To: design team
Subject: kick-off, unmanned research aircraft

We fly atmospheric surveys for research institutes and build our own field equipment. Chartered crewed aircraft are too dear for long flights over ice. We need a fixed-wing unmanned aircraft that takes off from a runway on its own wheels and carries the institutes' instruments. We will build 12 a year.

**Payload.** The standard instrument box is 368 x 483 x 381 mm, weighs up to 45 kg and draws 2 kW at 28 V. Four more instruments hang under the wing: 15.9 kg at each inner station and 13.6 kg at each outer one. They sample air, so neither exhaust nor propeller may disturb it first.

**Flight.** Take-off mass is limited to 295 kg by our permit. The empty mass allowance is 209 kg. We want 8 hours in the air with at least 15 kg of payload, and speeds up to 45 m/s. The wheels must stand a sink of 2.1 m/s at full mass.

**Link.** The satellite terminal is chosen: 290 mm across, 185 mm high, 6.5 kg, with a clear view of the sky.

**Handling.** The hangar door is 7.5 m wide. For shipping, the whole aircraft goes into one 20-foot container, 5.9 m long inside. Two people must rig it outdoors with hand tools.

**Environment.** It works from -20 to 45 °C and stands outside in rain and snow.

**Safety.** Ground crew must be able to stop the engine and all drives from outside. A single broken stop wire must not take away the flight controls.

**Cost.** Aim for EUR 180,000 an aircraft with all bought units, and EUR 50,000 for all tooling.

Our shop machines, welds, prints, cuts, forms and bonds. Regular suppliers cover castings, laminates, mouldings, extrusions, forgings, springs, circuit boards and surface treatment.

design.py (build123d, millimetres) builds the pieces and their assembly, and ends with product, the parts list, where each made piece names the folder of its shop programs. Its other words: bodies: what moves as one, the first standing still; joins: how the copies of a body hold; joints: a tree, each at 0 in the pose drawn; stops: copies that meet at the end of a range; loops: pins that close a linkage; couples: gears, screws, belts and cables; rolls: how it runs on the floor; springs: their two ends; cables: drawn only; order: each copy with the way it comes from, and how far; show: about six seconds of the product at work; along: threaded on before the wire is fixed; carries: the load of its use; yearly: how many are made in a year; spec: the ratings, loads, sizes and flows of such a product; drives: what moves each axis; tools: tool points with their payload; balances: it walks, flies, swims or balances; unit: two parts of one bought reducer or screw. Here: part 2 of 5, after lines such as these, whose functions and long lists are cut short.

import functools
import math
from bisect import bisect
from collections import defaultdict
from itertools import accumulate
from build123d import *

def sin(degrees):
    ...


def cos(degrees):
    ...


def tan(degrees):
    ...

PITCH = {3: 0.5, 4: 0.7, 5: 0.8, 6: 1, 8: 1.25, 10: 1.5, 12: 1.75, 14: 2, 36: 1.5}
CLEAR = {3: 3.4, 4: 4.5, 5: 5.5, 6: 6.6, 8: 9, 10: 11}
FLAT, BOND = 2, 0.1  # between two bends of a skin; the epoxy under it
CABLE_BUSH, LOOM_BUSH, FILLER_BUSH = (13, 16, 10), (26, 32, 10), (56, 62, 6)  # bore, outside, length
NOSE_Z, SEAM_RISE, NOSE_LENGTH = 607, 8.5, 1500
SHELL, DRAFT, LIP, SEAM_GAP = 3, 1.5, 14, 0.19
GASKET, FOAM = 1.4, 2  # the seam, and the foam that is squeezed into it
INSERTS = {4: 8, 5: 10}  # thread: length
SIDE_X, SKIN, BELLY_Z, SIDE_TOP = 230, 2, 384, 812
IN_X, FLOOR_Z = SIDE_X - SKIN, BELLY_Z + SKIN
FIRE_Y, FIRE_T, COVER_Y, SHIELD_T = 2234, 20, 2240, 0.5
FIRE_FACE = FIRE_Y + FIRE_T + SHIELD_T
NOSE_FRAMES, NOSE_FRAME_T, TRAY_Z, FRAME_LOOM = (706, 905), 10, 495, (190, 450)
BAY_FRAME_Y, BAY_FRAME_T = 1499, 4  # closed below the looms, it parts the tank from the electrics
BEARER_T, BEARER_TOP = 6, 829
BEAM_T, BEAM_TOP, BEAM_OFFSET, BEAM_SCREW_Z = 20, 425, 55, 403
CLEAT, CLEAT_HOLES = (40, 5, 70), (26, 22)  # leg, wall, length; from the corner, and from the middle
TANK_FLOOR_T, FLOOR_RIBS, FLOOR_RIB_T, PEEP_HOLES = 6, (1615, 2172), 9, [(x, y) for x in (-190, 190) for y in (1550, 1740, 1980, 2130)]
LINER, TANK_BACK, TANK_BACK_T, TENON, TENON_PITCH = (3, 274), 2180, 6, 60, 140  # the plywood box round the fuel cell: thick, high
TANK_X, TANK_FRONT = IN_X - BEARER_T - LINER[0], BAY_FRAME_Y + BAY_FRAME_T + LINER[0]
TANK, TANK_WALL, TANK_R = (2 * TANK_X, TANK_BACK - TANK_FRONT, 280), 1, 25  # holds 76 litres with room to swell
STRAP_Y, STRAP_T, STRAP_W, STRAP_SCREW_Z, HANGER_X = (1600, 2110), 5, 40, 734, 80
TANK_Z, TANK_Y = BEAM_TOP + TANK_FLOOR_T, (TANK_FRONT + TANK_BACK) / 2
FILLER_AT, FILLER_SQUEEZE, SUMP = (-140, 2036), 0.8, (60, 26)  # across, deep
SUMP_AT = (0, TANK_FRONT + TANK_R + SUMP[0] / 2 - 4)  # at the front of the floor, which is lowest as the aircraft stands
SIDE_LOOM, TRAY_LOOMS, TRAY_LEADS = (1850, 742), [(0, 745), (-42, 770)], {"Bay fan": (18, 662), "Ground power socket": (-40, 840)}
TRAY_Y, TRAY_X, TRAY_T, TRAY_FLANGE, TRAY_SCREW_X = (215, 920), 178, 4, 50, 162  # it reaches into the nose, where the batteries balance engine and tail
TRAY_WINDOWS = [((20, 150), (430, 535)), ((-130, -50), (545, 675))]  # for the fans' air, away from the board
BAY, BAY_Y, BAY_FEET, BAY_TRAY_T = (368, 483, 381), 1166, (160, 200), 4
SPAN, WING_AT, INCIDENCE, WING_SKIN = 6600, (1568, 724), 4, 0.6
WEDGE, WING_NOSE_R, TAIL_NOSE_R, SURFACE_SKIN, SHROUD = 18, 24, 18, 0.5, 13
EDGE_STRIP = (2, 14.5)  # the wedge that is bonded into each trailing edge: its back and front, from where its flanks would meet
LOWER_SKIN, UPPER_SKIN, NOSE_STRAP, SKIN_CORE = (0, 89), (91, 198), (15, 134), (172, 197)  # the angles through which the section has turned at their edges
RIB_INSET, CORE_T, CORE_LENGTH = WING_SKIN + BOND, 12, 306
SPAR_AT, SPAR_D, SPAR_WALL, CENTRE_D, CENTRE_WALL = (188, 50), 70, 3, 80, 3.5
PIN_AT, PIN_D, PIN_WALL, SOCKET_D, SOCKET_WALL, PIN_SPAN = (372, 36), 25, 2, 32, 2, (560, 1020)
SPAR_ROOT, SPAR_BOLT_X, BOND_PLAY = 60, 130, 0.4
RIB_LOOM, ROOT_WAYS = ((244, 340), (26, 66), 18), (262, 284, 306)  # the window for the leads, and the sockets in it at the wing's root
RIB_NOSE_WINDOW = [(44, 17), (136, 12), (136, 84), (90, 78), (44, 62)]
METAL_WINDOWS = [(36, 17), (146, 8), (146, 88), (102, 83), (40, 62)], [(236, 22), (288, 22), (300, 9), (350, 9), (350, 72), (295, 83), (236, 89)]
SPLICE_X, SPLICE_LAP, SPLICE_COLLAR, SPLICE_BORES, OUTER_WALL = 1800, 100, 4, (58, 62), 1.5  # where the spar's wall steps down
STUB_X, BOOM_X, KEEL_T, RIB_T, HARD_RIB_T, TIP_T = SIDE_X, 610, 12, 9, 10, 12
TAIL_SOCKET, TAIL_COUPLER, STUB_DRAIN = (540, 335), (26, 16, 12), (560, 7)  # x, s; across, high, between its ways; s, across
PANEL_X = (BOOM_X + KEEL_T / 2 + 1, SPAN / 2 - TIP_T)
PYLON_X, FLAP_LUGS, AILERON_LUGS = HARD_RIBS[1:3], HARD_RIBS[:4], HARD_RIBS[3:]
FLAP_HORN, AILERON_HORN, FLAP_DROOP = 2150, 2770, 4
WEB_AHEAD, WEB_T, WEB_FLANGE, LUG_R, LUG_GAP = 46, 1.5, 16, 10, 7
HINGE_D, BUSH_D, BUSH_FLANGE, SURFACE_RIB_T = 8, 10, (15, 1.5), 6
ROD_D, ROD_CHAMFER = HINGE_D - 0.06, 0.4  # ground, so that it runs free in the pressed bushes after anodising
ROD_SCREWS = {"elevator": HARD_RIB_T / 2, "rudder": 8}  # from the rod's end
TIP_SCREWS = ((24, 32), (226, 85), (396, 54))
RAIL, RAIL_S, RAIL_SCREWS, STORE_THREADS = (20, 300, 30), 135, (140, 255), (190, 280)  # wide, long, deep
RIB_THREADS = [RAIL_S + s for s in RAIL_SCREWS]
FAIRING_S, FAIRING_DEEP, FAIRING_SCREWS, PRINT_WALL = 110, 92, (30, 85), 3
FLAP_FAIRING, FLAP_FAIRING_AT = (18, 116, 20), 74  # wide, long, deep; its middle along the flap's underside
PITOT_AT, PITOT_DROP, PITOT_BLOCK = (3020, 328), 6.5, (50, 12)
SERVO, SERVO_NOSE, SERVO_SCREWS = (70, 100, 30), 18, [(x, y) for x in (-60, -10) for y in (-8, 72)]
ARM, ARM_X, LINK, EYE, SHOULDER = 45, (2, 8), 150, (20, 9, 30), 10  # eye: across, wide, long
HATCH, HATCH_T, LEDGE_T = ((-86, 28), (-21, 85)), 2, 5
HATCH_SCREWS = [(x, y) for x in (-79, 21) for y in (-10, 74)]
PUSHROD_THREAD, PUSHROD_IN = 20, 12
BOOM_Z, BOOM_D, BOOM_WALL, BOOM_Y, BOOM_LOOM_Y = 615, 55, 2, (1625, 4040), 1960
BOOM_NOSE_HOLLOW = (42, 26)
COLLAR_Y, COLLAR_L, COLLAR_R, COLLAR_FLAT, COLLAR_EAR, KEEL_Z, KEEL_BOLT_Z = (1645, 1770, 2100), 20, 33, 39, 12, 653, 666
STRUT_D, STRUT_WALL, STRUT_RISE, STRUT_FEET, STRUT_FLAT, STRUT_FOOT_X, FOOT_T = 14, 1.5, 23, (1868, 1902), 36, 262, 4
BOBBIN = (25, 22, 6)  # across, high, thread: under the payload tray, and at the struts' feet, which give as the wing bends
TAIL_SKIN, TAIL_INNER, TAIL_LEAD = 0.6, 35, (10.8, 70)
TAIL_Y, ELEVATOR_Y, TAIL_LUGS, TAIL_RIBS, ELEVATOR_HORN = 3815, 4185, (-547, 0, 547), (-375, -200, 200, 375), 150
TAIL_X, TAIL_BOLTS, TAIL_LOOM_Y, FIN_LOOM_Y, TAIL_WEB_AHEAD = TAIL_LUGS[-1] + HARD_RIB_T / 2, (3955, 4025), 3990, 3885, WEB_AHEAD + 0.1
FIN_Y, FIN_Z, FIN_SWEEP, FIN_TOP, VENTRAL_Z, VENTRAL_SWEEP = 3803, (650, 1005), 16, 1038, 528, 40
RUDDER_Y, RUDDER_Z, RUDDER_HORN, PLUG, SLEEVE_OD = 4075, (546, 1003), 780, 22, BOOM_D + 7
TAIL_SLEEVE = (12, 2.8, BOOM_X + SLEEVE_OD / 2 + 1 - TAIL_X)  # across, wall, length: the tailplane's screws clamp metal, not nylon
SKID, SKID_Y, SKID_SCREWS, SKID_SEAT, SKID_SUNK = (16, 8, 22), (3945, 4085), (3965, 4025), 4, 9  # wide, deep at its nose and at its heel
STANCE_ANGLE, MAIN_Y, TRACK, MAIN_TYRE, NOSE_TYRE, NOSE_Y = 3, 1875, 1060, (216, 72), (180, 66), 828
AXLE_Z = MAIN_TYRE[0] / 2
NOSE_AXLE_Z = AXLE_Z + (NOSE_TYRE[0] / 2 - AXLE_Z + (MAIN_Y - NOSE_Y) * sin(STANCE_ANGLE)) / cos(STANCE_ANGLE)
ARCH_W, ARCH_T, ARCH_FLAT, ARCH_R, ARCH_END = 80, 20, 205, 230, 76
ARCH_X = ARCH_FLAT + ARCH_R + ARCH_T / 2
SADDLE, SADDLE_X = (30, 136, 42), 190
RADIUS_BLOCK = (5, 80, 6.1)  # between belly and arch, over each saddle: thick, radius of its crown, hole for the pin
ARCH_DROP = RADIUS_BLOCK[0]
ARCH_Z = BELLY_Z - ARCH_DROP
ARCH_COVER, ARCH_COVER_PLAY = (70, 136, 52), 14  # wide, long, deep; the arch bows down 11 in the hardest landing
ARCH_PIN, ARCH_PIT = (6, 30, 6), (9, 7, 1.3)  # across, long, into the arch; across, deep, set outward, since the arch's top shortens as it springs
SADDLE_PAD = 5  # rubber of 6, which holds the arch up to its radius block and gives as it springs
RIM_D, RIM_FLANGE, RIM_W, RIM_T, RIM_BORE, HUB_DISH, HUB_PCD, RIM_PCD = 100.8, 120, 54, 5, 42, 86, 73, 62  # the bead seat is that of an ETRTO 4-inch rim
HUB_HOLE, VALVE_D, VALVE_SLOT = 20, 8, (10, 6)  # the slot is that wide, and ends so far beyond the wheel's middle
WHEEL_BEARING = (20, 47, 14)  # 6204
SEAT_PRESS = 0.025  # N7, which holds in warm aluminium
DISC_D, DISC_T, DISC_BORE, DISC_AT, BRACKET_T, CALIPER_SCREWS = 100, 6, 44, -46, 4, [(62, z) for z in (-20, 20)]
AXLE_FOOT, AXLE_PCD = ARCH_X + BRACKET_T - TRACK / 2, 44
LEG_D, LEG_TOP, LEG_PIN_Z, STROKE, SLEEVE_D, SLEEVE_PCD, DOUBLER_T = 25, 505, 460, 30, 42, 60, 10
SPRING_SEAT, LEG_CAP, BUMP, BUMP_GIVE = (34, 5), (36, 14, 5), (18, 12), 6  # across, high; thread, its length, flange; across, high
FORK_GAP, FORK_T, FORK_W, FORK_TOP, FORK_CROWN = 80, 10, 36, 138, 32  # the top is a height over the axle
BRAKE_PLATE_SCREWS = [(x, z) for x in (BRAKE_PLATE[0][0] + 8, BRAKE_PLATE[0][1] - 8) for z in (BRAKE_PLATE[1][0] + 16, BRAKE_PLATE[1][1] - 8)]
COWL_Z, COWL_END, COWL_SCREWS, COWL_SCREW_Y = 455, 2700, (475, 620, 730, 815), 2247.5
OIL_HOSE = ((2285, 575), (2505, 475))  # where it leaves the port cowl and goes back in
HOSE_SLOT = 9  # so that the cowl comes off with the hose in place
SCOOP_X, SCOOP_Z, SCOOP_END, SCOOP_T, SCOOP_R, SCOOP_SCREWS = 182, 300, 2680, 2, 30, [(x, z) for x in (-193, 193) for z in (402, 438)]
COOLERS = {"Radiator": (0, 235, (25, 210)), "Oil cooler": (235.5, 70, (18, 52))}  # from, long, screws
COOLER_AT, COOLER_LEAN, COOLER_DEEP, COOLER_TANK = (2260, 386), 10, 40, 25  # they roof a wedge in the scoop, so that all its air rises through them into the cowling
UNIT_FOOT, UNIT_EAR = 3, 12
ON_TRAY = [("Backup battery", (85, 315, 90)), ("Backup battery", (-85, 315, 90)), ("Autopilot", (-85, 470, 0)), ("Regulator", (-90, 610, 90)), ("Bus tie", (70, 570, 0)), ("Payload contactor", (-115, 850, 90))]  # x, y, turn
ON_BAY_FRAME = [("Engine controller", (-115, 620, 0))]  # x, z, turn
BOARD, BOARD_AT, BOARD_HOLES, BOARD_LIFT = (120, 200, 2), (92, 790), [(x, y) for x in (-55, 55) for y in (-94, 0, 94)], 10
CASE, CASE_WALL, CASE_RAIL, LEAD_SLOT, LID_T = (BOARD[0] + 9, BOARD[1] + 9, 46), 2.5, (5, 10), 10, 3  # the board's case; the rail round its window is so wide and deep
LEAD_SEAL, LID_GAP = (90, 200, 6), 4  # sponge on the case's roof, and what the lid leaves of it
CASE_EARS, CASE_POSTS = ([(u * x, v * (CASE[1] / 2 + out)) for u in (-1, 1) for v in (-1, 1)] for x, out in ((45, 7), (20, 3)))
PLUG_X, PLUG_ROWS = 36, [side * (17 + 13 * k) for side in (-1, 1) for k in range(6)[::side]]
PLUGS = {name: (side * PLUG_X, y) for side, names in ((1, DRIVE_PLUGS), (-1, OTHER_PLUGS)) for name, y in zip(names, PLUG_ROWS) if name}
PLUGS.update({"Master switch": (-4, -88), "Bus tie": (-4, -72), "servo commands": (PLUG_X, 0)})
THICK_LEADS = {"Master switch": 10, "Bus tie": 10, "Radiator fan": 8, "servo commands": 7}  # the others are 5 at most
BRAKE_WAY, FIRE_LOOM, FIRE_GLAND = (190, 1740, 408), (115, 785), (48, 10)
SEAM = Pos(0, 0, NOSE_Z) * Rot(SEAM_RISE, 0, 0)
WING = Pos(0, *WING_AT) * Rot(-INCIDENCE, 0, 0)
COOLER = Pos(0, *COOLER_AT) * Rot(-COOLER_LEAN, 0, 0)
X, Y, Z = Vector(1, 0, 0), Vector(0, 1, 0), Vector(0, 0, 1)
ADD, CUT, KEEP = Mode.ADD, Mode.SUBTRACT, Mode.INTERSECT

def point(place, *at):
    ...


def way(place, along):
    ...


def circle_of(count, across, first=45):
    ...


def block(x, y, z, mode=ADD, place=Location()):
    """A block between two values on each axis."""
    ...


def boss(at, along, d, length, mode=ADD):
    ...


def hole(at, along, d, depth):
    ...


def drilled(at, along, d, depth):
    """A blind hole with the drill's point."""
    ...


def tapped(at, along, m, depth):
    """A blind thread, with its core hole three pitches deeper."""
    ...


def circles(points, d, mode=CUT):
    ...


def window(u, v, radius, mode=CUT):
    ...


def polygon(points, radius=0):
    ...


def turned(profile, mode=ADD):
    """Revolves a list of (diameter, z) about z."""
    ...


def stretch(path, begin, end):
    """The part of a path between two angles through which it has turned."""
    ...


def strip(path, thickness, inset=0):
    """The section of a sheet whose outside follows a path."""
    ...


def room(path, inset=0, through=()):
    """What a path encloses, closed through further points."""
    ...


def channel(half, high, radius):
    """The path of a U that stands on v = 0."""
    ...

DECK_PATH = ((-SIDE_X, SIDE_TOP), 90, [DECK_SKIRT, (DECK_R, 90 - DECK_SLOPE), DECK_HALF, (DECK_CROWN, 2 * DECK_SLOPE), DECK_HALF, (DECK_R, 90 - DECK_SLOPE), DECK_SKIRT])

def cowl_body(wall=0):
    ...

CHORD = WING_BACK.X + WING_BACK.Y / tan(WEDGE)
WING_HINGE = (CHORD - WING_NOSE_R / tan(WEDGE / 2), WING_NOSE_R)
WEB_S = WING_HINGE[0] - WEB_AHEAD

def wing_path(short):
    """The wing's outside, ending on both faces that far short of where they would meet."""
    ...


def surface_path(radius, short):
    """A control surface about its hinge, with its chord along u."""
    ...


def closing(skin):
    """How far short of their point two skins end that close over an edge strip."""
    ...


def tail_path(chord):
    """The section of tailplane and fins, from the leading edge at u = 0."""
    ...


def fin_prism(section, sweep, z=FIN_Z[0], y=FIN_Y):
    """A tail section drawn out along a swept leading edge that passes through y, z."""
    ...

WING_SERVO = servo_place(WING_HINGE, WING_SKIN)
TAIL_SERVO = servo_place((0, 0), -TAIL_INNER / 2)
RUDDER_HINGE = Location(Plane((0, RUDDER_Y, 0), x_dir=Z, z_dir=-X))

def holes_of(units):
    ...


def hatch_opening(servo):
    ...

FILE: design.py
def make_deck_gasket():
    with BuildPart() as gasket:
        with BuildSketch(Plane.XZ.offset(-BAY_FRAME_Y)):
            add(strip(DECK_PATH, 3 * SKIN))
        extrude(amount=50)
        block((-400, 400), (NOSE_LENGTH + GASKET - FOAM, NOSE_LENGTH + GASKET), (0, 400), KEEP, SEAM)
    return gasket.part


def make_cowl():
    with BuildPart() as cowl:
        add(cowl_body())
        block((SEAM_GAP / 2, 300), (COVER_Y + 0.5, COWL_END), (COWL_Z, 900), KEEP)
        add(cowl_body(SHELL), mode=CUT)
        for z in COWL_SCREWS:
            hole((IN_X - 2, COWL_SCREW_Y, z), X, CLEAR[4], SHELL + 4)
    return cowl.part


def make_left_cowl():
    (y0, z0), (y1, z1) = OIL_HOSE
    with BuildPart() as cowl:
        add(make_cowl())
        for y, z in OIL_HOSE:
            hole((SCOOP_X, y, z), X, CABLE_BUSH[1], 60)
        block((SCOOP_X, 300), (COVER_Y, y0), (z0 - HOSE_SLOT / 2, z0 + HOSE_SLOT / 2), CUT)
        block((SCOOP_X, 300), (y1 - HOSE_SLOT / 2, y1 + HOSE_SLOT / 2), (COWL_Z - 1, z1), CUT)
    return cowl.part


def make_right_cowl():
    with BuildPart() as cowl:
        add(mirror(make_cowl(), Plane.YZ, mode=Mode.PRIVATE))
    return cowl.part


COOLER_SCREWS = [tuple(point(COOLER, 0, start + y, COOLER_DEEP * 0.6))[1:] for start, _, places in COOLERS.values() for y in places]


def make_scoop():
    r, top = 2 * SCOOP_T, COWL_Z - 1
    with BuildPart() as scoop:
        with BuildSketch(Plane.XZ.offset(-SCOOP_END)):
            with Locations((0, SCOOP_Z)):
                add(strip(channel(SCOOP_X, top - SCOOP_Z, SCOOP_R), SCOOP_T))
        extrude(amount=SCOOP_END - FIRE_FACE - r)
        block((-SIDE_X, SIDE_X), (FIRE_FACE, FIRE_FACE + 2 * r), (SCOOP_Z, FLOOR_Z), CUT)
        with BuildSketch(Plane.XY.offset(FLOOR_Z)):
            ear = add(strip(((SCOOP_X + 24, FIRE_FACE), 180, [24 + SCOOP_T - r, (r, 90)]), SCOOP_T))
            mirror(ear, Plane.YZ)
        extrude(amount=top - FLOOR_Z)
        for x, z in SCOOP_SCREWS:
            hole((x, FIRE_FACE, z), Y, CLEAR[5], SCOOP_T)
        for y, z in COOLER_SCREWS:
            hole((-SCOOP_X, y, z), X, CLEAR[5], 2 * SCOOP_X)
    return scoop.part


TENONS, TANK_BOX_END = (-TENON_PITCH / 2, TENON_PITCH / 2), FIRE_Y - CLEAT[0] - 1  # the box goes in past the cleats


def make_tank_floor():
    with BuildPart() as floor:
        with BuildSketch():
            window((-TANK_X - LINER[0], TANK_X + LINER[0]), (BAY_FRAME_Y + BAY_FRAME_T, TANK_BOX_END), 3, ADD)
            circles([SUMP_AT], SUMP[0] + 4)
            circles(PEEP_HOLES, 20)  # leaks drain through them, and a probe sees the beams and hoses below
            with Locations(*((2 * x, TANK_BACK + TANK_BACK_T / 2) for x in TENONS)):
                Rectangle(TENON, TANK_BACK_T, mode=CUT)
        extrude(amount=TANK_FLOOR_T)
    return floor.part


def make_tank_side():
    with BuildPart() as side:
        with BuildSketch(Plane.YZ):
            window((BAY_FRAME_Y + BAY_FRAME_T, TANK_BOX_END), (0, LINER[1]), 2, ADD)
            with Locations(*((TANK_BACK + TANK_BACK_T / 2, LINER[1] / 2 + z) for z in TENONS)):
                Rectangle(TANK_BACK_T, TENON, mode=CUT)
        extrude(amount=LINER[0])
    return side.part


def make_tank_back():  # tenoned into floor and sides; it keeps the cell away from the fire frame
    with BuildPart() as back:
        with BuildSketch(Plane.XZ):
            Rectangle(2 * TANK_X, LINER[1], align=(Align.CENTER, Align.MIN))
            with Locations(*((0, LINER[1] / 2 + z) for z in TENONS)):
                Rectangle(2 * (TANK_X + LINER[0]), TENON)
            with Locations(*((2 * x, 0) for x in TENONS)):
                Rectangle(TENON, 2 * TANK_FLOOR_T)
        extrude(amount=-TANK_BACK_T)
    return back.part


def make_tank_front():  # it lies on the bay frame, and keeps the screws' tips from the cell
    with BuildPart() as front:
        with BuildSketch(Plane.XZ):
            window((-TANK_X, TANK_X), (TANK_Z, TANK_Z + LINER[1]), 2, ADD)
            circles(holes_of(ON_BAY_FRAME) + BRAKE_PLATE_SCREWS, 6)
        extrude(amount=LINER[0])
    return front.part


def make_floor_rib():
    with BuildPart() as rib:
        with BuildSketch(Plane.XZ):
            window((-TANK[0] / 2, TANK[0] / 2), (FLOOR_Z, BEAM_TOP), 2, ADD)
            circles([(x * BRAKE_WAY[0], BRAKE_WAY[2]) for x in (-1, 1)], CABLE_BUSH[1])
            circles([(x, FLOOR_Z) for x in (-100, 0, 100)], 16)  # spilt fuel runs through to the drains
        extrude(amount=FLOOR_RIB_T / 2, both=True)
    return rib.part


def make_tank_strap():  # the fuel cell hangs from it
    half, rise = IN_X - BEARER_T, STRAP_SCREW_Z - TANK_Z - TANK[2]
    with BuildPart() as strap:
        with BuildSketch(Plane.XZ):
            add(strip(channel(half, rise + 10, 2.5 * STRAP_T), STRAP_T))
        extrude(amount=STRAP_W / 2, both=True)
        hole((-half, 0, rise), X, CLEAR[5], 2 * half)
        for x in (-HANGER_X, HANGER_X):
            hole((x, 0, 0), Z, CLEAR[5], STRAP_T)
    return strap.part


def make_equipment_tray():
    with BuildPart() as tray:
        with BuildSketch(Plane.XZ.offset(-TRAY_Y[1])):
            add(strip(channel(TRAY_X, TRAY_FLANGE, 2 * TRAY_T), TRAY_T))
        extrude(amount=TRAY_Y[1] - TRAY_Y[0])
        with BuildSketch():
            circles([(0, NOSE_Y)], SLEEVE_D + 0.3, ADD)  # the leg sleeve's upper bearing
            circles([(x * TRAY_SCREW_X, y + NOSE_FRAME_T / 2) for x in (-1, 1) for y in NOSE_FRAMES], CLEAR[5], ADD)
            circles(holes_of(ON_TRAY), 4, ADD)
            circles([(BOARD_AT[0] + x, BOARD_AT[1] + y) for x, y in BOARD_HOLES], 3, ADD)
            circles([(BOARD_AT[0] + x, BOARD_AT[1] + y) for x, y in CASE_EARS], 4, ADD)
            circles(TRAY_LOOMS, LOOM_BUSH[1], ADD)
            circles(TRAY_LEADS.values(), CABLE_BUSH[1], ADD)
            for u, v in TRAY_WINDOWS:
                window(u, v, 15, ADD)
        extrude(amount=TRAY_T, mode=CUT)
    return tray.part


def make_payload_tray():
    with BuildPart() as tray:
        with BuildSketch():
            RectangleRounded(*BAY[:2], 15)
            with GridLocations(2 * BAY_FEET[0], 2 * BAY_FEET[1], 2, 2):
                Circle(CLEAR[6] / 2, mode=CUT)
            with GridLocations(100, 100, 3, 4):
                Circle(30, mode=CUT)
            with GridLocations(100, 200, 4, 3):
                Circle(CLEAR[5] / 2, mode=CUT)
        extrude(amount=BAY_TRAY_T)
    return tray.part


LID_X, INLET_X, INLETS_END = PLUG_X - LEAD_SLOT / 2, PLUGS["Bus tie"][0], PLUGS["Bus tie"][1] + THICK_LEADS["Bus tie"] / 2 + 2
FUSE_WINDOW = ((CASE_RAIL[0] - LID_X, LID_X - CASE_RAIL[0]), (INLETS_END + CASE_RAIL[0] + 2, PLUG_ROWS[-1] + 8))


def make_board_case():  # it keeps spray and drips off the board
    with BuildPart() as case:
        with BuildSketch():
            RectangleRounded(*CASE[:2], 2 * CASE_WALL)
        extrude(amount=CASE[2])
        with BuildSketch():
            RectangleRounded(CASE[0] - 2 * CASE_WALL, CASE[1] - 2 * CASE_WALL, CASE_WALL)
        extrude(amount=CASE[2] - CASE_WALL, mode=CUT)
        block(*((low - CASE_RAIL[0], high + CASE_RAIL[0]) for low, high in FUSE_WINDOW), (CASE[2] - CASE_RAIL[1], CASE[2]))
        with BuildSketch():
            window(*FUSE_WINDOW, 3, ADD)
            window((INLET_X - LEAD_SLOT, INLET_X + LEAD_SLOT), (PLUGS["Master switch"][1] - 7, INLETS_END), 3, ADD)
            with Locations((-PLUG_X, 0), (PLUG_X, 0)):
                SlotCenterToCenter(2 * PLUG_ROWS[-1] + LEAD_SLOT, LEAD_SLOT, rotation=90)
        extrude(amount=CASE[2], mode=CUT)
        with BuildSketch():
            for x, y in CASE_EARS:
                window((x - 7, x + 7), (math.copysign(CASE[1] / 2 - CASE_WALL, y), y + math.copysign(7, y)), 2, ADD)
            circles(CASE_EARS, CLEAR[4])
        extrude(amount=UNIT_FOOT)
        for x, y in CASE_POSTS:
            boss((x, y, 0), Z, 12, CASE[2] + LID_GAP)
            hole((x, y, CASE[2] + LID_GAP), -Z, 5, INSERTS[4] + 2)
    return case.part


def make_case_lid():  # it lifts off between the two rows of leads, over the fuses
    y = CASE_POSTS[-1][1] + 7
    with BuildPart() as lid:
        with BuildSketch():
            RectangleRounded(2 * LID_X, 2 * y, 4)
            window((INLET_X - 7, INLET_X + 7), (-y - 8, INLETS_END), 6)
            circles(CASE_POSTS, CLEAR[4])
        extrude(amount=LID_T)
    return lid.part


# ---------------------------------------------------------------- wing

def tube(d, wall, length, along=X):
    boss((0, 0, 0), along, d, length)
    hole((0, 0, 0), along, d - 2 * wall, length)


def make_centre_spar():
    length = 2 * BOOM_X + KEEL_T
    with BuildPart() as spar:
        tube(CENTRE_D, CENTRE_WALL, length)
        for x in (-SPAR_BOLT_X, SPAR_BOLT_X):
            hole((length / 2 + x, CENTRE_D, 0), -Y, 8.2, 2 * CENTRE_D)
    return spar.part


def make_centre_socket():
    with BuildPart() as socket:
        tube(SOCKET_D, SOCKET_WALL, 2 * BOOM_X + KEEL_T)
    return socket.part


def bush_bore(bore, length):
    """A bore with a lead-in at each end."""
    return [(bore + 1.2, 0), (bore, 2), (bore, length - 2), (bore + 1.2, length)]


def make_socket_bush(bore, outside, length):  # the wing slides in these, not in the tubes' drawn bores
    with BuildPart() as bush:
        turned([(outside, length), (outside, 0), *bush_bore(bore, length)])
    return bush.part


def make_wing_spar():
    with BuildPart() as spar:
        tube(SPAR_D, SPAR_WALL, SPLICE_X - SPAR_ROOT)
        hole((SPAR_BOLT_X - SPAR_ROOT, SPAR_D, 0), -Y, 8.2, 2 * SPAR_D)
    return spar.part


def make_outer_spar():
    with BuildPart() as spar:
        tube(SPAR_D, OUTER_WALL, PANEL_X[1] - SPLICE_X - SPLICE_COLLAR)
    return spar.part


def spigot(wall, root, length):
    """The outside of a spigot that is bonded into a spar, from its tip to the collar."""
    d, tip = SPAR_D - 2 * wall - 0.2, root + length
    return [(d - 1, tip), (d, tip - math.copysign(0.5, length)), (d, root), (SPAR_D, root)]


SPLICE_IN, SPLICE_OUT = spigot(SPAR_WALL, 0, -SPLICE_LAP), spigot(OUTER_WALL, SPLICE_COLLAR, SPLICE_LAP)
SPLICE_BORE = [(SPLICE_BORES[1], SPLICE_COLLAR + SPLICE_LAP), (SPLICE_BORES[1], 12), (SPLICE_BORES[0], 6)]


def make_spar_splice():
    with BuildPart() as splice:
        turned([*SPLICE_IN, *SPLICE_OUT[::-1], *SPLICE_BORE, (SPLICE_BORES[0], -SPLICE_LAP)])
    return splice.part


def make_wing_pin():
    with BuildPart() as pin:
        tube(PIN_D, PIN_WALL, PIN_SPAN[1] - PIN_SPAN[0])
    return pin.part


def rib_holes(spar, pin, windows=()):
    """The holes of the two tubes, and the usual windows or the given ones."""
    circles([SPAR_AT], spar + BOND_PLAY)
    circles([PIN_AT], pin + BOND_PLAY)
    for corners in windows or [RIB_NOSE_WINDOW]:
        add(polygon(corners, 10), mode=CUT)
    if not windows:
        window(*RIB_LOOM)


def rib_outline():
    strap = strip(stretch(wing_path(30), NOSE_STRAP[0] - 1, NOSE_STRAP[1] + 1), 2 * RIB_INSET)
    return (room(wing_path(30), RIB_INSET) & polygon([(-10, -10), (WEB_S, -10), (WEB_S, 120), (-10, 120)])) - strap


def lug(hinge, root):
    """The hinge arm at the back of a rib."""
    with Locations((root - 5, hinge[1])):
        Rectangle(hinge[0] - root + 5, 2 * LUG_R, align=(Align.MIN, Align.CENTER))
    circles([hinge], 2 * LUG_R, ADD)
    circles([hinge], HINGE_D)


def make_wing_rib():
    with BuildPart() as rib:
        with BuildSketch(Plane.YZ):
            add(rib_outline())
            rib_holes(SPAR_D, PIN_D)
        extrude(amount=RIB_T / 2, both=True)
    return rib.part


def make_hinge_rib():
    with BuildPart() as rib:
        with BuildSketch(Plane.YZ):
            add(rib_outline())
            lug(WING_HINGE, WEB_S)
            rib_holes(SPAR_D, PIN_D, METAL_WINDOWS)
            circles(TIP_SCREWS, 5)
        extrude(amount=HARD_RIB_T / 2, both=True)
        for s in RIB_THREADS:
            tapped((0, s, RIB_INSET), Z, 5, 14)
    return rib.part


def make_stub_rib():
    with BuildPart() as rib:
        with BuildSketch(Plane.YZ):
            add(room(wing_path(25), WING_SKIN))
            rib_holes(CENTRE_D, SOCKET_D)
            circles([(430, 29), (475, 22)], 24)
        extrude(amount=RIB_T / 2, both=True)
    return rib.part


def make_boom_rib():
    keel = [point(WING.inverse(), 0, y, z) for y, z in ((1660, 730), (COLLAR_Y[0] - 22, KEEL_Z + 22), (COLLAR_Y[0] - 22, KEEL_Z), (2150, KEEL_Z), (2172, 686))]
    with BuildPart() as rib:
        with BuildSketch(Plane.YZ):
            add(room(wing_path(8)))
            add(polygon([(p.Y, p.Z) for p in keel]))
            rib_holes(CENTRE_D, SOCKET_D)
            circles([tuple(point(WING.inverse(), 0, y, KEEL_BOLT_Z))[1:] for y in COLLAR_Y], 8.2)
            circles([(432, 30)], 34)
        extrude(amount=KEEL_T / 2, both=True)
    return rib.part


STUB_LENGTH = BOOM_X - KEEL_T / 2 - STUB_X


def make_stub_skin():
    with BuildPart() as skin:
        with BuildSketch(Plane.YZ):
            add(strip(wing_path(closing(WING_SKIN)), WING_SKIN))
        extrude(amount=STUB_LENGTH / 2, both=True)
        for x in (-1, 1):
            hole((x * (TAIL_SOCKET[0] - STUB_X - STUB_LENGTH / 2), TAIL_SOCKET[1], -1), Z, TAIL_COUPLER[0] + 0.2, WING_SKIN + 2)  # both ends, so that one skin serves both sides
        hole((0, STUB_DRAIN[0], -1), Z, STUB_DRAIN[1], WING_SKIN + 2)
    return skin.part


PANEL = wing_path(CHORD - WING_HINGE[0] + SHROUD)
PANEL_LENGTH = PANEL_X[1] - PANEL_X[0]


def make_upper_skin():
    with BuildPart() as skin:
        with BuildSketch(Plane.YZ):
            add(strip(stretch(PANEL, *UPPER_SKIN), WING_SKIN))
        extrude(amount=PANEL_LENGTH / 2, both=True)
    return skin.part


def make_nose_strap():  # it joins the two skins behind their seam
    with BuildPart() as strap:
        with BuildSketch(Plane.YZ):
            add(strip(stretch(PANEL, *NOSE_STRAP), WING_SKIN, RIB_INSET))
        extrude(amount=PANEL_LENGTH / 2, both=True)
    return strap.part


def make_skin_core():  # rigid PVC foam of 60 kg/m3, which keeps the upper skin from buckling between the ribs
    with BuildPart() as core:
        with BuildSketch(Plane.YZ):
            add(strip(stretch(PANEL, *SKIN_CORE), CORE_T, RIB_INSET))
        extrude(amount=CORE_LENGTH / 2, both=True)
    return core.part


def make_lower_skin(side=1):
    with BuildPart() as skin:
        with BuildSketch(Plane.YZ.offset(side * PANEL_X[0])):
            add(strip(stretch(PANEL, *LOWER_SKIN), WING_SKIN))
        extrude(amount=side * PANEL_LENGTH)
        for x in (FLAP_HORN, AILERON_HORN):
            hatch_opening(Pos(side * x, 0, 0) * WING_SERVO)
        with BuildSketch():
            circles([(side * x, s) for x in PYLON_X for s in RIB_THREADS], CLEAR[5], ADD)
            if side > 0:
                circles([PITOT_AT], CLEAR[10], ADD)
        extrude(amount=WING_SKIN, mode=CUT)
    return skin.part


def make_pitot_block():
    with BuildPart() as pad:
        with BuildSketch():
            RectangleRounded(PITOT_BLOCK[0], PITOT_BLOCK[0], 8)
            Circle(5, mode=CUT)
        extrude(amount=PITOT_BLOCK[1])
    return pad.part


def lug_slots(stations, hinge, web):
    for x in stations:
        block((x - HARD_RIB_T / 2 - 0.5, x + HARD_RIB_T / 2 + 0.5), (web - 1, web + WEB_T + 1), (hinge - LUG_R - 0.5, hinge + LUG_R + 0.5), CUT)


def make_rear_spar(length):
    r, slant = 2 * WEB_T, 90 + WEDGE
    high = (CHORD - WEB_S) * tan(WEDGE) - RIB_INSET / cos(WEDGE) - RIB_INSET
    path = (WEB_S + WEB_FLANGE, RIB_INSET), 180, [WEB_FLANGE - r, (r, 90), high - r - r * tan(slant / 2), (r, slant), WEB_FLANGE - r]
    with BuildPart() as spar:
        with BuildSketch(Plane.YZ):
            add(strip(path, WEB_T))
        extrude(amount=length / 2, both=True)
        lug_slots((-length / 2, length / 2), WING_HINGE[1], WEB_S)
    return spar.part


def make_tip_cap():
    with BuildPart() as cap:
        with BuildSketch(Plane.YZ):
            add(room(wing_path(8)))
            circles(TIP_SCREWS, CLEAR[5])
        extrude(amount=TIP_T / 2, both=True)
    return cap.part


def make_hinge_rod(kind):
    with BuildPart() as rod:
        boss((0, 0, 0), X, ROD_D, ROD_LENGTHS[kind])
        chamfer(rod.edges().filter_by(GeomType.CIRCLE), ROD_CHAMFER)
        if kind in ROD_SCREWS:
            hole((ROD_SCREWS[kind], 0, -HINGE_D), Z, 3, 2 * HINGE_D)
    return rod.part


ROD_LENGTHS = {"wing": PANEL_LENGTH, "elevator": 2 * TAIL_X, "rudder": FIN_Z[1] + 14 - VENTRAL_Z}
HORN_ROOT, HORN_IN = (14, 42), {WING_NOSE_R: 28, TAIL_NOSE_R: 20}  # along the underside from where the nose ends, and into the surface


def underside(radius):
    """The flat underside of a control surface, from where its nose ends."""
    return Rot(WEDGE / 2, 0, 0) * Pos(0, 0, -radius)


def make_surface_skin(radius, lugs, horn):
    """A control surface between its first and last hinge lug, slotted for the others and for its horn."""
    ends = sorted((lugs[0], lugs[-1]))
    with BuildPart() as skin:
        with BuildSketch(Plane.YZ.offset(ends[0] + LUG_GAP)):
            add(strip(surface_path(radius, closing(SURFACE_SKIN)), SURFACE_SKIN))
        extrude(amount=ends[1] - ends[0] - 2 * LUG_GAP)
        for x in lugs[1:-1]:
            block((x - LUG_GAP, x + LUG_GAP), (-2 * radius, 0), (-2 * radius, 2 * radius), CUT)
        block((horn - 3.1, horn + 3.1), (HORN_ROOT[0] - 0.2, HORN_ROOT[1] + 0.2), (-1, 2), CUT, underside(radius))
    return skin.part


RUDDER_LUGS = (RUDDER_Z[0] - LUG_GAP, RUDDER_Z[1] + LUG_GAP)
EDGE_SECTION = [(-EDGE_STRIP[k], side * EDGE_STRIP[k] * tan(WEDGE / 2)) for k, side in ((0, -1), (0, 1), (1, 1), (1, -1))]
EDGE_LENGTHS = {"Stub": STUB_LENGTH, **{name: lugs[-1] - lugs[0] - 2 * LUG_GAP for name, lugs in (("Flap", FLAP_LUGS), ("Aileron", AILERON_LUGS), ("Elevator", TAIL_LUGS), ("Rudder", RUDDER_LUGS))}}

def make_edge_strip(kind):  # both skins lap it by 12, which closes the torsion box
    with BuildPart() as wedge:
        with BuildSketch(Plane.YZ):
            add(polygon(EDGE_SECTION))
        extrude(amount=EDGE_LENGTHS[kind] / 2, both=True)
    return wedge.part


def make_flap(side=1):
    return make_surface_skin(WING_NOSE_R, [side * x for x in FLAP_LUGS], side * FLAP_HORN)


def make_aileron(side=1):
    return make_surface_skin(WING_NOSE_R, [side * x for x in AILERON_LUGS], side * AILERON_HORN)


def make_elevator():
    return make_surface_skin(TAIL_NOSE_R, TAIL_LUGS, ELEVATOR_HORN)


def make_rudder():
    return make_surface_skin(TAIL_NOSE_R, RUDDER_LUGS, RUDDER_HORN)


def make_surface_rib(radius):
    with BuildPart() as rib:
        with BuildSketch(Plane.YZ):
            add(room(surface_path(radius, 20), SURFACE_SKIN))
            circles([(0, 0)], BUSH_D)
            circles([(2.4 * radius, 0)], 0.65 * radius)
        extrude(amount=SURFACE_RIB_T / 2, both=True)
    return rib.part


def make_horn(radius, lean):
    """Bonded into the underside beside a rib; its pin lies under the hinge, turned by lean from the chord's square."""
    pin = point(underside(radius).inverse() * Rot(lean, 0, 0), 0, 0, -ARM)
    with BuildPart() as horn:
        with BuildSketch(Plane.YZ):
            add(polygon([(HORN_ROOT[0], HORN_IN[radius]), (HORN_ROOT[0], 0), (HORN_ROOT[0] - 6, 0), (pin.Y - 4, pin.Z + 6), (pin.Y + 3, pin.Z - 7), (HORN_ROOT[1] + 16, -3), (HORN_ROOT[1] + 16, 0), (HORN_ROOT[1], 0), (HORN_ROOT[1], HORN_IN[radius])]))
            circles([(pin.Y, pin.Z)], 16, ADD)
            circles([(pin.Y, pin.Z)], 5)
        extrude(amount=(ARM_X[1] - ARM_X[0]) / 2, both=True)
    return horn.part


def make_flap_fairing():
    """A blade under the flap, in line with a pylon."""
    wide, long, deep = FLAP_FAIRING
    with BuildPart() as fairing:
        for down, share in ((0, 1), (0.5, 0.9), (0.85, 0.65), (1, 0.35)):
            with BuildSketch(Plane.XY.offset(-down * deep)):
                Ellipse(share * wide / 2, share * long / 2)
        loft()
    return fairing.part


def make_hatch():
    with BuildPart() as hatch:
        with BuildSketch():
            window(*HATCH, 4, ADD)
            circles(SERVO_SCREWS + HATCH_SCREWS, CLEAR[4])
            window((ARM_X[0] - 2, ARM_X[1] + 2), (-SERVO_NOSE - 10, 24), 2)
        extrude(amount=-HATCH_T)
    return hatch.part


def make_hatch_ledge():
    (x0, x1), (y0, y1) = HATCH
    with BuildPart() as ledge:
        with BuildSketch():
            window((x0 - 12, x1 + 12), (y0 - 7, WEB_S - WING_SERVO.position.Y), 6, ADD)
            window((x0 + 14, x1 - 14), (y0 + 1, y1 - 1), 2)
            circles(HATCH_SCREWS, 4)
        extrude(amount=LEDGE_T)
    return ledge.part


PUSHROD_LENGTH = LINK - 2 * (EYE[2] - PUSHROD_IN)
PUSHROD = [(4.8, 0), (6, 0.6), (6, PUSHROD_THREAD), (4.6, PUSHROD_THREAD), (4.6, PUSHROD_THREAD + 2), (8, PUSHROD_THREAD + 2)]


def make_pushrod():
    with BuildPart() as rod:
        turned([(0, 0), *PUSHROD, *((d, PUSHROD_LENGTH - z) for d, z in PUSHROD[::-1]), (0, PUSHROD_LENGTH)])
    return rod.part


def make_pylon_rail():
    wide, long, deep = RAIL
    with BuildPart() as rail:
        with BuildSketch():
            with Locations((0, long / 2)):
                SlotOverall(long, wide, rotation=90)
        extrude(amount=-deep)
        for s in RAIL_SCREWS:
            hole((0, s, 0), -Z, CLEAR[5], deep)
            hole((0, s, -deep), Z, 10, deep - 12)
        for s in STORE_THREADS:
            hole((0, s, 0), -Z, 6, deep)
        for s in FAIRING_SCREWS:
            hole((0, s, 0), -Z, 5, deep)
    return rail.part


def make_pylon_fairing():
    rows = [(0, 0, 150, 46), (40, 0, 150, 46), (62, 3, 142, 44), (80, 16, 116, 34), (FAIRING_DEEP, 42, 66, 18)]  # depth, nose, length, width
    with BuildPart() as fairing:
        for wall, sections in ((0, rows), (PRINT_WALL, rows[:-1])):
            for deep, nose, long, wide in sections:
                with BuildSketch(Plane.XY.offset(-deep)):
                    with Locations((0, nose + long / 2)):
                        Ellipse(wide / 2 - wall, long / 2 - 2 * wall)
            loft(mode=CUT if wall else ADD)
        for s in FAIRING_SCREWS:
            boss((0, RAIL_S - FAIRING_S + s, -RAIL[2]), -Z, 16, rows[-2][0] - RAIL[2])
        with BuildSketch():
            with Locations((0, RAIL_S - FAIRING_S + RAIL[1] / 2)):
                SlotOverall(RAIL[1] + 1, RAIL[0] + 1, rotation=90)
        extrude(amount=-RAIL[2], mode=CUT)
        for s in FAIRING_SCREWS:
            hole((0, RAIL_S - FAIRING_S + s, 0), -Z, CLEAR[5], FAIRING_DEEP)
            hole((0, RAIL_S - FAIRING_S + s, -RAIL[2] - 6), -Z, 11, FAIRING_DEEP)
    return fairing.part


# ---------------------------------------------------------------- booms and tail

def make_boom():
    with BuildPart() as boom:
        tube(BOOM_D, BOOM_WALL, BOOM_Y[1] - BOOM_Y[0], Y)
        for y, d in (*((y, 6.2) for y in COLLAR_Y[:2]), *((y, TAIL_SLEEVE[0] + 2 * BOND) for y in TAIL_BOLTS), (BOOM_LOOM_Y, CABLE_BUSH[1]), (TAIL_LOOM_Y, CABLE_BUSH[1])):
            hole((-BOOM_D, y - BOOM_Y[0], 0), X, d, 2 * BOOM_D)
        hole((0, FIN_LOOM_Y - BOOM_Y[0], 0), Z, CABLE_BUSH[1], BOOM_D)
    return boom.part


def make_boom_nose():
    with BuildPart() as nose:
        with BuildSketch(Plane.XZ):
            Ellipse(BOOM_D / 2, 36)
            with Locations((0, 0)):
                Rectangle(BOOM_D, 40, align=(Align.MIN, Align.MIN), mode=KEEP)
        revolve(axis=Axis.Z)
        boss((0, 0, 0), -Z, BOOM_D - 2 * BOOM_WALL - 0.3, 12)
        hole((0, 0, -12), Z, *BOOM_NOSE_HOLLOW)
    return nose.part


COLLAR_BORE = BOOM_D + BOND_PLAY


def make_boom_collar():
    """Bonded on the boom; its one ear is bolted to the inboard face of the boom rib."""
    ear, top, under = KEEL_T / 2 + COLLAR_EAR, KEEL_BOLT_Z - BOOM_Z + 11, KEEL_Z - BOOM_Z - 4
    vee = [Vector(0, -COLLAR_FLAT / cos(STRUT_RISE)), Vector(COLLAR_FLAT * sin(STRUT_RISE) + 12 * cos(STRUT_RISE), 12 * sin(STRUT_RISE) - COLLAR_FLAT * cos(STRUT_RISE))]
    half = [(vee[1].X, vee[1].Y), (COLLAR_R + 2, -10), (COLLAR_R + 2, 8), (ear, under)]
    with BuildPart() as collar:
        with BuildSketch():
            add(polygon([(0, vee[0].Y), *half, (-KEEL_T / 2, under), (-KEEL_T / 2, top), (-ear, top), *((-x, y) for x, y in half[::-1])], 4))
            Circle(COLLAR_BORE / 2, mode=CUT)
        extrude(amount=COLLAR_L / 2, both=True)
        hole((0, KEEL_BOLT_Z - BOOM_Z, 0), -X, 8.2, ear)
        hole((0, 0, 0), -X, CLEAR[6], 40)
        hole((0, 0, 0), X, 6, 40)
        for x in (-1, 1):
            hole((0, 0, 0), (x * sin(STRUT_RISE), -cos(STRUT_RISE), 0), 6, COLLAR_FLAT + 1)
    return collar.part


STRUT_HEAD = (BOOM_X + COLLAR_FLAT * sin(STRUT_RISE), BOOM_Z - COLLAR_FLAT * cos(STRUT_RISE))
STRUT_RUN = (STRUT_HEAD[0] - STRUT_FOOT_X) / cos(STRUT_RISE)
STRUT_FOOT = (STRUT_FOOT_X, STRUT_HEAD[1] - STRUT_RUN * sin(STRUT_RISE))
STRUT_EYES = [math.hypot(STRUT_RUN, foot - head) for foot, head in zip(STRUT_FEET, COLLAR_Y)]
STRUT_END = 10


def make_strut(eyes):
    wide, fade = math.pi * (STRUT_D - STRUT_WALL) / 2 + STRUT_WALL, 1.2 * STRUT_D
    start = STRUT_FLAT - STRUT_END
    with BuildPart() as strut:
        boss((start + fade, 0, 0), X, STRUT_D, eyes - 2 * (start + fade))
        for x, along in ((0, 1), (eyes, -1)):
            with BuildSketch(Plane.YZ.offset(x + along * start)):
                SlotOverall(wide, 2 * STRUT_WALL)
            extrude(amount=-along * STRUT_FLAT)
            with BuildSketch(Plane.YZ.offset(x + along * start)):
                SlotOverall(wide, 2 * STRUT_WALL)
            with BuildSketch(Plane.YZ.offset(x + along * (start + fade))):
                SlotOverall(STRUT_D + 0.01, STRUT_D)
            loft()
            hole((x, 0, -5), Z, CLEAR[6], 10)
        hole((start + fade, 0, 0), X, STRUT_D - 2 * STRUT_WALL, eyes - 2 * (start + fade))
    return strut.part


def make_strut_foot(side=1):
    turn, r = 90 - STRUT_RISE, 2.5 * FOOT_T
    lug, lift = Pos(side * STRUT_FOOT[0], 0, STRUT_FOOT[1]) * Rot(0, -side * STRUT_RISE, 0), BOBBIN[1] + FOOT_T
    back = (STRUT_FOOT_X - lift * sin(STRUT_RISE) - SIDE_X) / cos(STRUT_RISE)
    knee = STRUT_FOOT[1] + lift * cos(STRUT_RISE) - back * sin(STRUT_RISE)
    low = BEAM_SCREW_Z - 14
    path = (SIDE_X, low), 90, [knee - low - r * tan(turn / 2), (r, turn), back + 14 - r * tan(turn / 2)]
    with BuildPart() as foot:
        with BuildSketch(Plane.XZ.offset(-MAIN_Y)):
            add(strip(path, FOOT_T) if side > 0 else strip(path, FOOT_T).mirror(Plane.YZ))
        extrude(amount=BEAM_OFFSET + 14, both=True)
        for y in (-BEAM_OFFSET, BEAM_OFFSET):
            hole((side * SIDE_X, MAIN_Y + y, BEAM_SCREW_Z), side * X, CLEAR[8], FOOT_T)
        for y in STRUT_FEET:
            hole(point(lug, 0, y, BOBBIN[1]), way(lug, Z), CLEAR[6], FOOT_T)
    return foot.part


TAIL_CHORD = ELEVATOR_Y - TAIL_Y
TAIL_WEB = TAIL_CHORD - TAIL_WEB_AHEAD


def make_tailplane_skin():
    with BuildPart() as skin:
        with BuildSketch(Plane.YZ):
            add(strip(tail_path(TAIL_CHORD - SHROUD), TAIL_SKIN))
        extrude(amount=TAIL_X, both=True)
        hatch_opening(Pos(ELEVATOR_HORN, TAIL_CHORD, 0) * TAIL_SERVO)
    return skin.part


def tail_rib_outline():
    add(room(tail_path(TAIL_WEB), TAIL_SKIN))
    circles([(TAIL_LOOM_Y - TAIL_Y, 0)], CABLE_BUSH[1])
    window((30, TAIL_BOLTS[0] - TAIL_Y - 14), (-11, 11), 8)
    window((TAIL_BOLTS[1] - TAIL_Y + 14, TAIL_WEB - 8), (-11, 11), 8)


def make_tail_rib():
    with BuildPart() as rib:
        with BuildSketch(Plane.YZ):
            tail_rib_outline()
        extrude(amount=RIB_T / 2, both=True)
    return rib.part


def make_tail_hinge_rib():
    with BuildPart() as rib:
        with BuildSketch(Plane.YZ):
            tail_rib_outline()
            lug((TAIL_CHORD, 0), TAIL_WEB)
            circles([(y - TAIL_Y, 0) for y in TAIL_BOLTS], 6)
        extrude(amount=HARD_RIB_T / 2, both=True)
        hole((0, TAIL_CHORD, 0), -Z, CLEAR[3], LUG_R)
    return rib.part


def make_tail_spar(length, lugs=()):
    with BuildPart() as spar:
        with BuildSketch(Plane((0, 0, 0), x_dir=-Z, z_dir=X)):
            add(strip(channel(TAIL_INNER / 2, 12, 2 * WEB_T), WEB_T))
        extrude(amount=length / 2, both=True)
        lug_slots(lugs, 0, 0)
    return spar.part


def make_fin_skin():
    with BuildPart() as skin:
        add(fin_prism(strip(tail_path(400), TAIL_SKIN), FIN_SWEEP))
        block((-30, 30), (FIN_Y - 10, RUDDER_Y - SHROUD), FIN_Z, KEEP)
        hatch_opening(RUDDER_HINGE * Pos(RUDDER_HORN, 0, 0) * TAIL_SERVO)
    return skin.part


def fin_plug(z, inset=TAIL_SKIN + 0.1):
    return fin_prism(room(tail_path(400), inset), FIN_SWEEP) & Solid.make_box(60, RUDDER_Y - TAIL_WEB_AHEAD - FIN_Y + 50, z[1] - z[0], Plane((-30, FIN_Y - 50, z[0])))


def make_tail_fitting(side=1):
    back, half, sleeve = RUDDER_Y - TAIL_NOSE_R - 3, TAIL_INNER / 2 + TAIL_SKIN, FIN_Y - 12
    outer = room(tail_path(400))
    with BuildPart() as fitting:
        add(fin_prism(outer, FIN_SWEEP) & Solid.make_box(60, 400, FIN_Z[0] - BOOM_Z, Plane((-30, back - 400, BOOM_Z))))
        add(fin_prism(outer, -VENTRAL_SWEEP, BOOM_Z, FIN_Y + 5) & Solid.make_box(60, 400, BOOM_Z - VENTRAL_Z, Plane((-30, back - 400, VENTRAL_Z))))
        boss((0, sleeve, BOOM_Z), Y, SLEEVE_OD, back - 5 - sleeve)
        add(fin_plug((FIN_Z[0], FIN_Z[0] + PLUG)))
        block((-LUG_R, LUG_R), (back - 5, RUDDER_Y), (VENTRAL_Z, RUDDER_Z[0] - 2))
        boss((0, RUDDER_Y, VENTRAL_Z), Z, 2 * LUG_R, RUDDER_Z[0] - 2 - VENTRAL_Z)
        with BuildSketch(Plane.YZ):
            with Locations((TAIL_Y, BOOM_Z)):
                add(room(tail_path(back - 10 - TAIL_Y), 0.5))
        extrude(amount=-side * (BOOM_X - TAIL_X))
        with BuildSketch(Plane.YZ.offset(-side * SLEEVE_OD / 2)):
            window((TAIL_Y + 22, TAIL_BOLTS[0] - 12), (BOOM_Z - 13, BOOM_Z + 13), 10, ADD)
        extrude(amount=-side * (BOOM_X - TAIL_X), mode=CUT)
        for y in TAIL_BOLTS:
            boss((0, y, BOOM_Z), side * X, 20, SLEEVE_OD / 2 + 0.5)
            hole((-60, y, BOOM_Z), X, TAIL_SLEEVE[0] + 0.3, 120)
        hole((0, sleeve - 20, BOOM_Z), Y, BOOM_D + 0.3, BOOM_Y[1] - sleeve + 20)
        hole((0, TAIL_LOOM_Y, BOOM_Z), -side * X, 18, BOOM_X - TAIL_X)
        hole((0, RUDDER_Y, VENTRAL_Z), Z, HINGE_D + 0.3, 20)
        hole((0, RUDDER_Y, VENTRAL_Z + ROD_SCREWS["rudder"]), side * X, CLEAR[3], LUG_R + 1)
        block((-half + 4, half - 4), (FIN_Y + 70, RUDDER_Y - TAIL_WEB_AHEAD - 5), (BOOM_Z + SLEEVE_OD / 2 + 2, FIN_Z[0] + PLUG), CUT)
        hole((0, FIN_LOOM_Y, BOOM_Z), Z, 16, 40)
        hollow = Solid.make_box(60, 400, BOOM_Z - SLEEVE_OD / 2 - VENTRAL_Z - PRINT_WALL, Plane((-30, back - 408, VENTRAL_Z + PRINT_WALL)))
        add(fin_prism(room(tail_path(400), PRINT_WALL), -VENTRAL_SWEEP, BOOM_Z, FIN_Y + 5) & hollow, mode=CUT)
        for y in (SKID_Y[0] - 12, SKID_Y[0] - 40):
            hole((0, y, VENTRAL_Z), Z, 8, PRINT_WALL)  # for the powder, and as drains
        for y in SKID_SCREWS:
            boss((0, y, VENTRAL_Z), Z, 12, INSERTS[4] + 2)
            hole((0, y, VENTRAL_Z), Z, 5, INSERTS[4] + 2)
    return fitting.part


def make_tail_skid():  # it meets the ground before rudder and elevator can, and is changed when worn
    (wide, nose, heel), (front, back) = SKID, SKID_Y
    with BuildPart() as skid:
        with BuildSketch(Plane.YZ) as outline:
            add(polygon([(front, 0), (front, -nose), (back, -heel), (back, 0)]))
            fillet(outline.vertices().sort_by(Axis.Y)[:2], 5)
        extrude(amount=wide / 2, both=True)
        for y in SKID_SCREWS:
            hole((0, y, 0), -Z, CLEAR[4], heel)
            hole((0, y, -SKID_SEAT), -Z, SKID_SUNK, heel)
    return skid.part


def make_tail_sleeve():
    with BuildPart() as sleeve:
        tube(*TAIL_SLEEVE)
    return sleeve.part


def make_fin_cap():
    half = TAIL_INNER / 2 + TAIL_SKIN
    with BuildPart() as cap:
        add(fin_prism(room(tail_path(400)), FIN_SWEEP))
        with BuildSketch(Plane.XZ.offset(-RUDDER_Y - LUG_R - 2)):
            with Locations((0, FIN_Z[1])):
                Ellipse(half + 1, FIN_TOP - FIN_Z[1])
                Rectangle(60, 60, align=(Align.CENTER, Align.MIN), mode=KEEP)
        extrude(amount=300, mode=KEEP)
        add(fin_plug((FIN_Z[1] - PLUG, FIN_Z[1])))
        block((-half + 5, half - 5), (FIN_Y + 150, RUDDER_Y - TAIL_WEB_AHEAD - 5), (FIN_Z[1] - PLUG, FIN_Z[1] + 15), CUT)
        hole((0, RUDDER_Y, FIN_Z[1]), Z, HINGE_D + 0.3, 15)
    return cap.part


# ---------------------------------------------------------------- landing gear

ARCH_LEG = ARCH_Z - ARCH_T / 2 - ARCH_R - ARCH_END
ARCH_PITS = [side * (SADDLE_X + ARCH_PIT[2]) for side in (-1, 1)]  # for the pins that locate it; its underside, which a landing stretches, is left whole


def make_arch():
    bend = (ARCH_R + ARCH_T / 2, 90)
    with BuildPart() as arch:
        with BuildSketch(Plane.XZ):
            add(strip(((-ARCH_X, ARCH_END), 90, [ARCH_LEG, bend, 2 * ARCH_FLAT, bend, ARCH_LEG]), ARCH_T))
        extrude(amount=ARCH_W / 2, both=True)
        for y, z in circle_of(4, AXLE_PCD):
            hole((-ARCH_X, y, AXLE_Z + z), X, CLEAR[6], 2 * ARCH_X)
        for x in ARCH_PITS:
            drilled((x, 0, ARCH_Z), -Z, *ARCH_PIT[:2])
    return arch.part


def make_radius_block():
    """The arch rolls on its crown as it springs, and stays clear of the belly."""
    thick, crown, pin = RADIUS_BLOCK
    with BuildPart() as radius_block:
        with BuildSketch(Plane.YZ):
            Rectangle(SADDLE[0], thick, align=(Align.CENTER, Align.MAX))
            circles([(0, crown - thick)], 2 * crown, KEEP)
        extrude(amount=ARCH_W / 2, both=True)
        hole((0, 0, 0), -Z, pin, thick)
    return radius_block.part


def make_saddle():
    wide, long, high = SADDLE
    with BuildPart() as saddle:
        with BuildSketch():
            RectangleRounded(long, wide, 10)
        extrude(amount=-high)
        block((-ARCH_W / 2 - 0.3, ARCH_W / 2 + 0.3), (-wide, wide), (-ARCH_DROP - ARCH_T - SADDLE_PAD, 0), CUT)
        for x in (-BEAM_OFFSET, BEAM_OFFSET):
            hole((x, 0, 0), -Z, CLEAR[8], high)
            hole((x, 0, -high), Z, 15, 9)
    return saddle.part


def make_arch_cover():
    """A shell over the middle of the arch, screwed to the two gear beams."""
    wide, long, deep = ARCH_COVER
    with BuildPart() as cover:
        with BuildSketch():
            RectangleRounded(wide, long, 16)
        extrude(amount=-deep)
        fillet(cover.edges().group_by(Axis.Z)[0], 12)
        with BuildSketch():
            RectangleRounded(wide - 2 * PRINT_WALL, long - 2 * PRINT_WALL, 16 - PRINT_WALL)
            for y in (-1, 1):
                window((-9, 9), (y * (BEAM_OFFSET - 9), y * long), 8)
        extrude(amount=12 - deep, mode=CUT)
        with BuildSketch():
            RectangleRounded(wide - 14, 2 * BEAM_OFFSET - 20, 6)
        extrude(amount=PRINT_WALL - deep, mode=CUT)
        block((-wide, wide), (-ARCH_W / 2 - 2, ARCH_W / 2 + 2), (-ARCH_DROP - ARCH_T - ARCH_COVER_PLAY, 0), CUT)
        for y in (-BEAM_OFFSET, BEAM_OFFSET):
            hole((0, y, 0), -Z, CLEAR[5], deep)
            hole((0, y, -4), -Z, 11, deep)
        hole((0, 0, 0), -Z, 5, deep)  # drain
    return cover.part


HUB_OUTSIDE = [(RIM_D - 2, -RIM_W / 2), (RIM_D, -RIM_W / 2 + 1), (RIM_D, RIM_W / 2), (RIM_FLANGE, RIM_W / 2), (RIM_FLANGE, RIM_W / 2 + RIM_T - 1), (RIM_FLANGE - 2, RIM_W / 2 + RIM_T)]


def seat_profile(bearing, mouth, into):
    """A bearing's seat with its lead-in and shoulder, from its mouth inward."""
    seat = bearing[1] - SEAT_PRESS
    return [(bearing[1] + 1, mouth), (seat, mouth + 0.5 * into), (seat, mouth + bearing[2] * into), (bearing[1] - 5, mouth + bearing[2] * into)]


HUB_OUTER_BORE = [(HUB_DISH + 8, RIM_W / 2 + RIM_T), (HUB_DISH - 8, RIM_W / 2), *seat_profile(WHEEL_BEARING, RIM_W / 2, -1)]
HUB_INNER_BORE = seat_profile(WHEEL_BEARING, -RIM_W / 2, 1)


def make_hub():
    with BuildPart() as hub:
        turned([*HUB_OUTSIDE, *HUB_OUTER_BORE, *HUB_INNER_BORE[::-1]])
        for x, y in circle_of(4, RIM_PCD):
            tapped((x, y, -RIM_W / 2), Z, 6, 15)
        for x, y in circle_of(4, HUB_PCD, 0):
            hole((x, y, -RIM_W / 2), Z, HUB_HOLE, RIM_W + RIM_T)
        block((HUB_PCD / 2, RIM_D), (-VALVE_SLOT[0] / 2, VALVE_SLOT[0] / 2), (-RIM_W / 2, VALVE_SLOT[1]), CUT)  # the tube's bent valve slides in with the tyre
    return hub.part


RIM = [(RIM_FLANGE - 2, -RIM_W / 2 - RIM_T), (RIM_FLANGE, -RIM_W / 2 - RIM_T + 1), (RIM_FLANGE, -RIM_W / 2)]


def make_rim():
    with BuildPart() as rim_ring:
        turned([(RIM_BORE, RIM[0][1]), *RIM, (RIM_BORE, -RIM_W / 2)])
        for x, y in circle_of(4, RIM_PCD):
            hole((x, y, RIM[0][1]), Z, CLEAR[6], RIM_T)
    return rim_ring.part


def make_brake_disc():  # it stays inside the rim's flange, so a squashed tyre does not ground it
    with BuildPart() as disc:
        with BuildSketch():
            Circle(DISC_D / 2)
            Circle(DISC_BORE / 2, mode=CUT)
            circles(circle_of(4, RIM_PCD), CLEAR[6])
        extrude(amount=DISC_T)
    return disc.part


def make_caliper_bracket():
    with BuildPart() as bracket:
        with BuildSketch():
            window((-30, CALIPER_SCREWS[0][0] + 11), (-30, 30), 10, ADD)
            circles(circle_of(4, AXLE_PCD) + CALIPER_SCREWS, CLEAR[6])
        extrude(amount=BRACKET_T)
    return bracket.part


def threaded_end(m, shoulder, end):
    """A threaded stub from its relief at a shoulder out to its chamfered end."""
    relief = m - 1.5 * PITCH[m]
    return [(relief, shoulder), (relief, shoulder + 3), (m, shoulder + 3), (m, end - 1.5), (m - 3, end)]


AXLE_SEAT = WHEEL_BEARING[0] - 0.01
MAIN_AXLE = [(60, AXLE_FOOT), (60, AXLE_FOOT + 12), (28, AXLE_FOOT + 12), (28, -RIM_W / 2), (AXLE_SEAT, -RIM_W / 2), (AXLE_SEAT, RIM_W / 2 - 1.5), (AXLE_SEAT - 1, RIM_W / 2 - 1), *threaded_end(14, RIM_W / 2 - 1, RIM_W / 2 + 23)]
FORK_X = FORK_GAP / 2 + FORK_T
AXLE_HEAD, AXLE_FLATS = (28, 6), 24
NOSE_AXLE = [(AXLE_HEAD[0] - 1, -FORK_X - AXLE_HEAD[1]), (AXLE_HEAD[0], 0.5 - FORK_X - AXLE_HEAD[1]), (AXLE_HEAD[0], -FORK_X), (AXLE_SEAT, -FORK_X), (AXLE_SEAT, FORK_X - 1.5), (AXLE_SEAT - 1, FORK_X - 1), *threaded_end(14, FORK_X - 1, FORK_X + 23)]
SPACERS = {"wheel": (20.5, 28, RIM_W - 2 * WHEEL_BEARING[2]), "fork": (20.5, 28, (FORK_GAP - RIM_W) / 2), "disc": (CLEAR[6], 12, -DISC_AT - RIM_W / 2 - RIM_T)}  # bore, outside, length


def make_main_axle():
    with BuildPart() as axle:
        turned([(0, AXLE_FOOT), *MAIN_AXLE, (0, MAIN_AXLE[-1][1])])
        for x, y in circle_of(4, AXLE_PCD):
            hole((x, y, AXLE_FOOT), Z, 6, 12)
    return axle.part


def make_nose_axle():
    with BuildPart() as axle:
        turned([(0, NOSE_AXLE[0][1]), *NOSE_AXLE, (0, NOSE_AXLE[-1][1])])
        for x in (-1, 1):
            block((x * AXLE_FLATS / 2, x * AXLE_HEAD[0]), (-AXLE_HEAD[0], AXLE_HEAD[0]), (NOSE_AXLE[0][1], -FORK_X), CUT)  # a spanner holds it while its nut is turned
    return axle.part


LEG_FOOT = NOSE_AXLE_Z + FORK_TOP - FORK_CROWN
FORK_BOLT = FORK_TOP - FORK_CROWN / 2


def make_fork():
    with BuildPart() as fork:
        with BuildSketch(Plane.XZ):
            window((-FORK_X, FORK_X), (-80, FORK_TOP), 34, ADD)
            window((-FORK_GAP / 2, FORK_GAP / 2), (-100, FORK_TOP - FORK_CROWN), 22)
            with Locations((0, -18)):
                Rectangle(200, 100, align=(Align.CENTER, Align.MAX), mode=CUT)
        extrude(amount=FORK_W / 2, both=True)
        hole((0, 0, FORK_TOP), -Z, LEG_D, FORK_CROWN)
        hole((-FORK_X, 0, 0), X, WHEEL_BEARING[0], 2 * FORK_X)
        hole((0, -FORK_W, FORK_BOLT), Y, 8, 2 * FORK_W)
    return fork.part


NOSE_LEG = [(LEG_D - 1.5, LEG_FOOT), (LEG_D - 0.05, LEG_FOOT + 1), (LEG_D - 0.05, LEG_TOP - 1), (LEG_D - 1.5, LEG_TOP)]
LEG_SLOT_ENDS = (LEG_PIN_Z - STROKE - BUMP_GIVE, LEG_PIN_Z + 1)  # the pin only steers: spring seat and bump rubber end the stroke
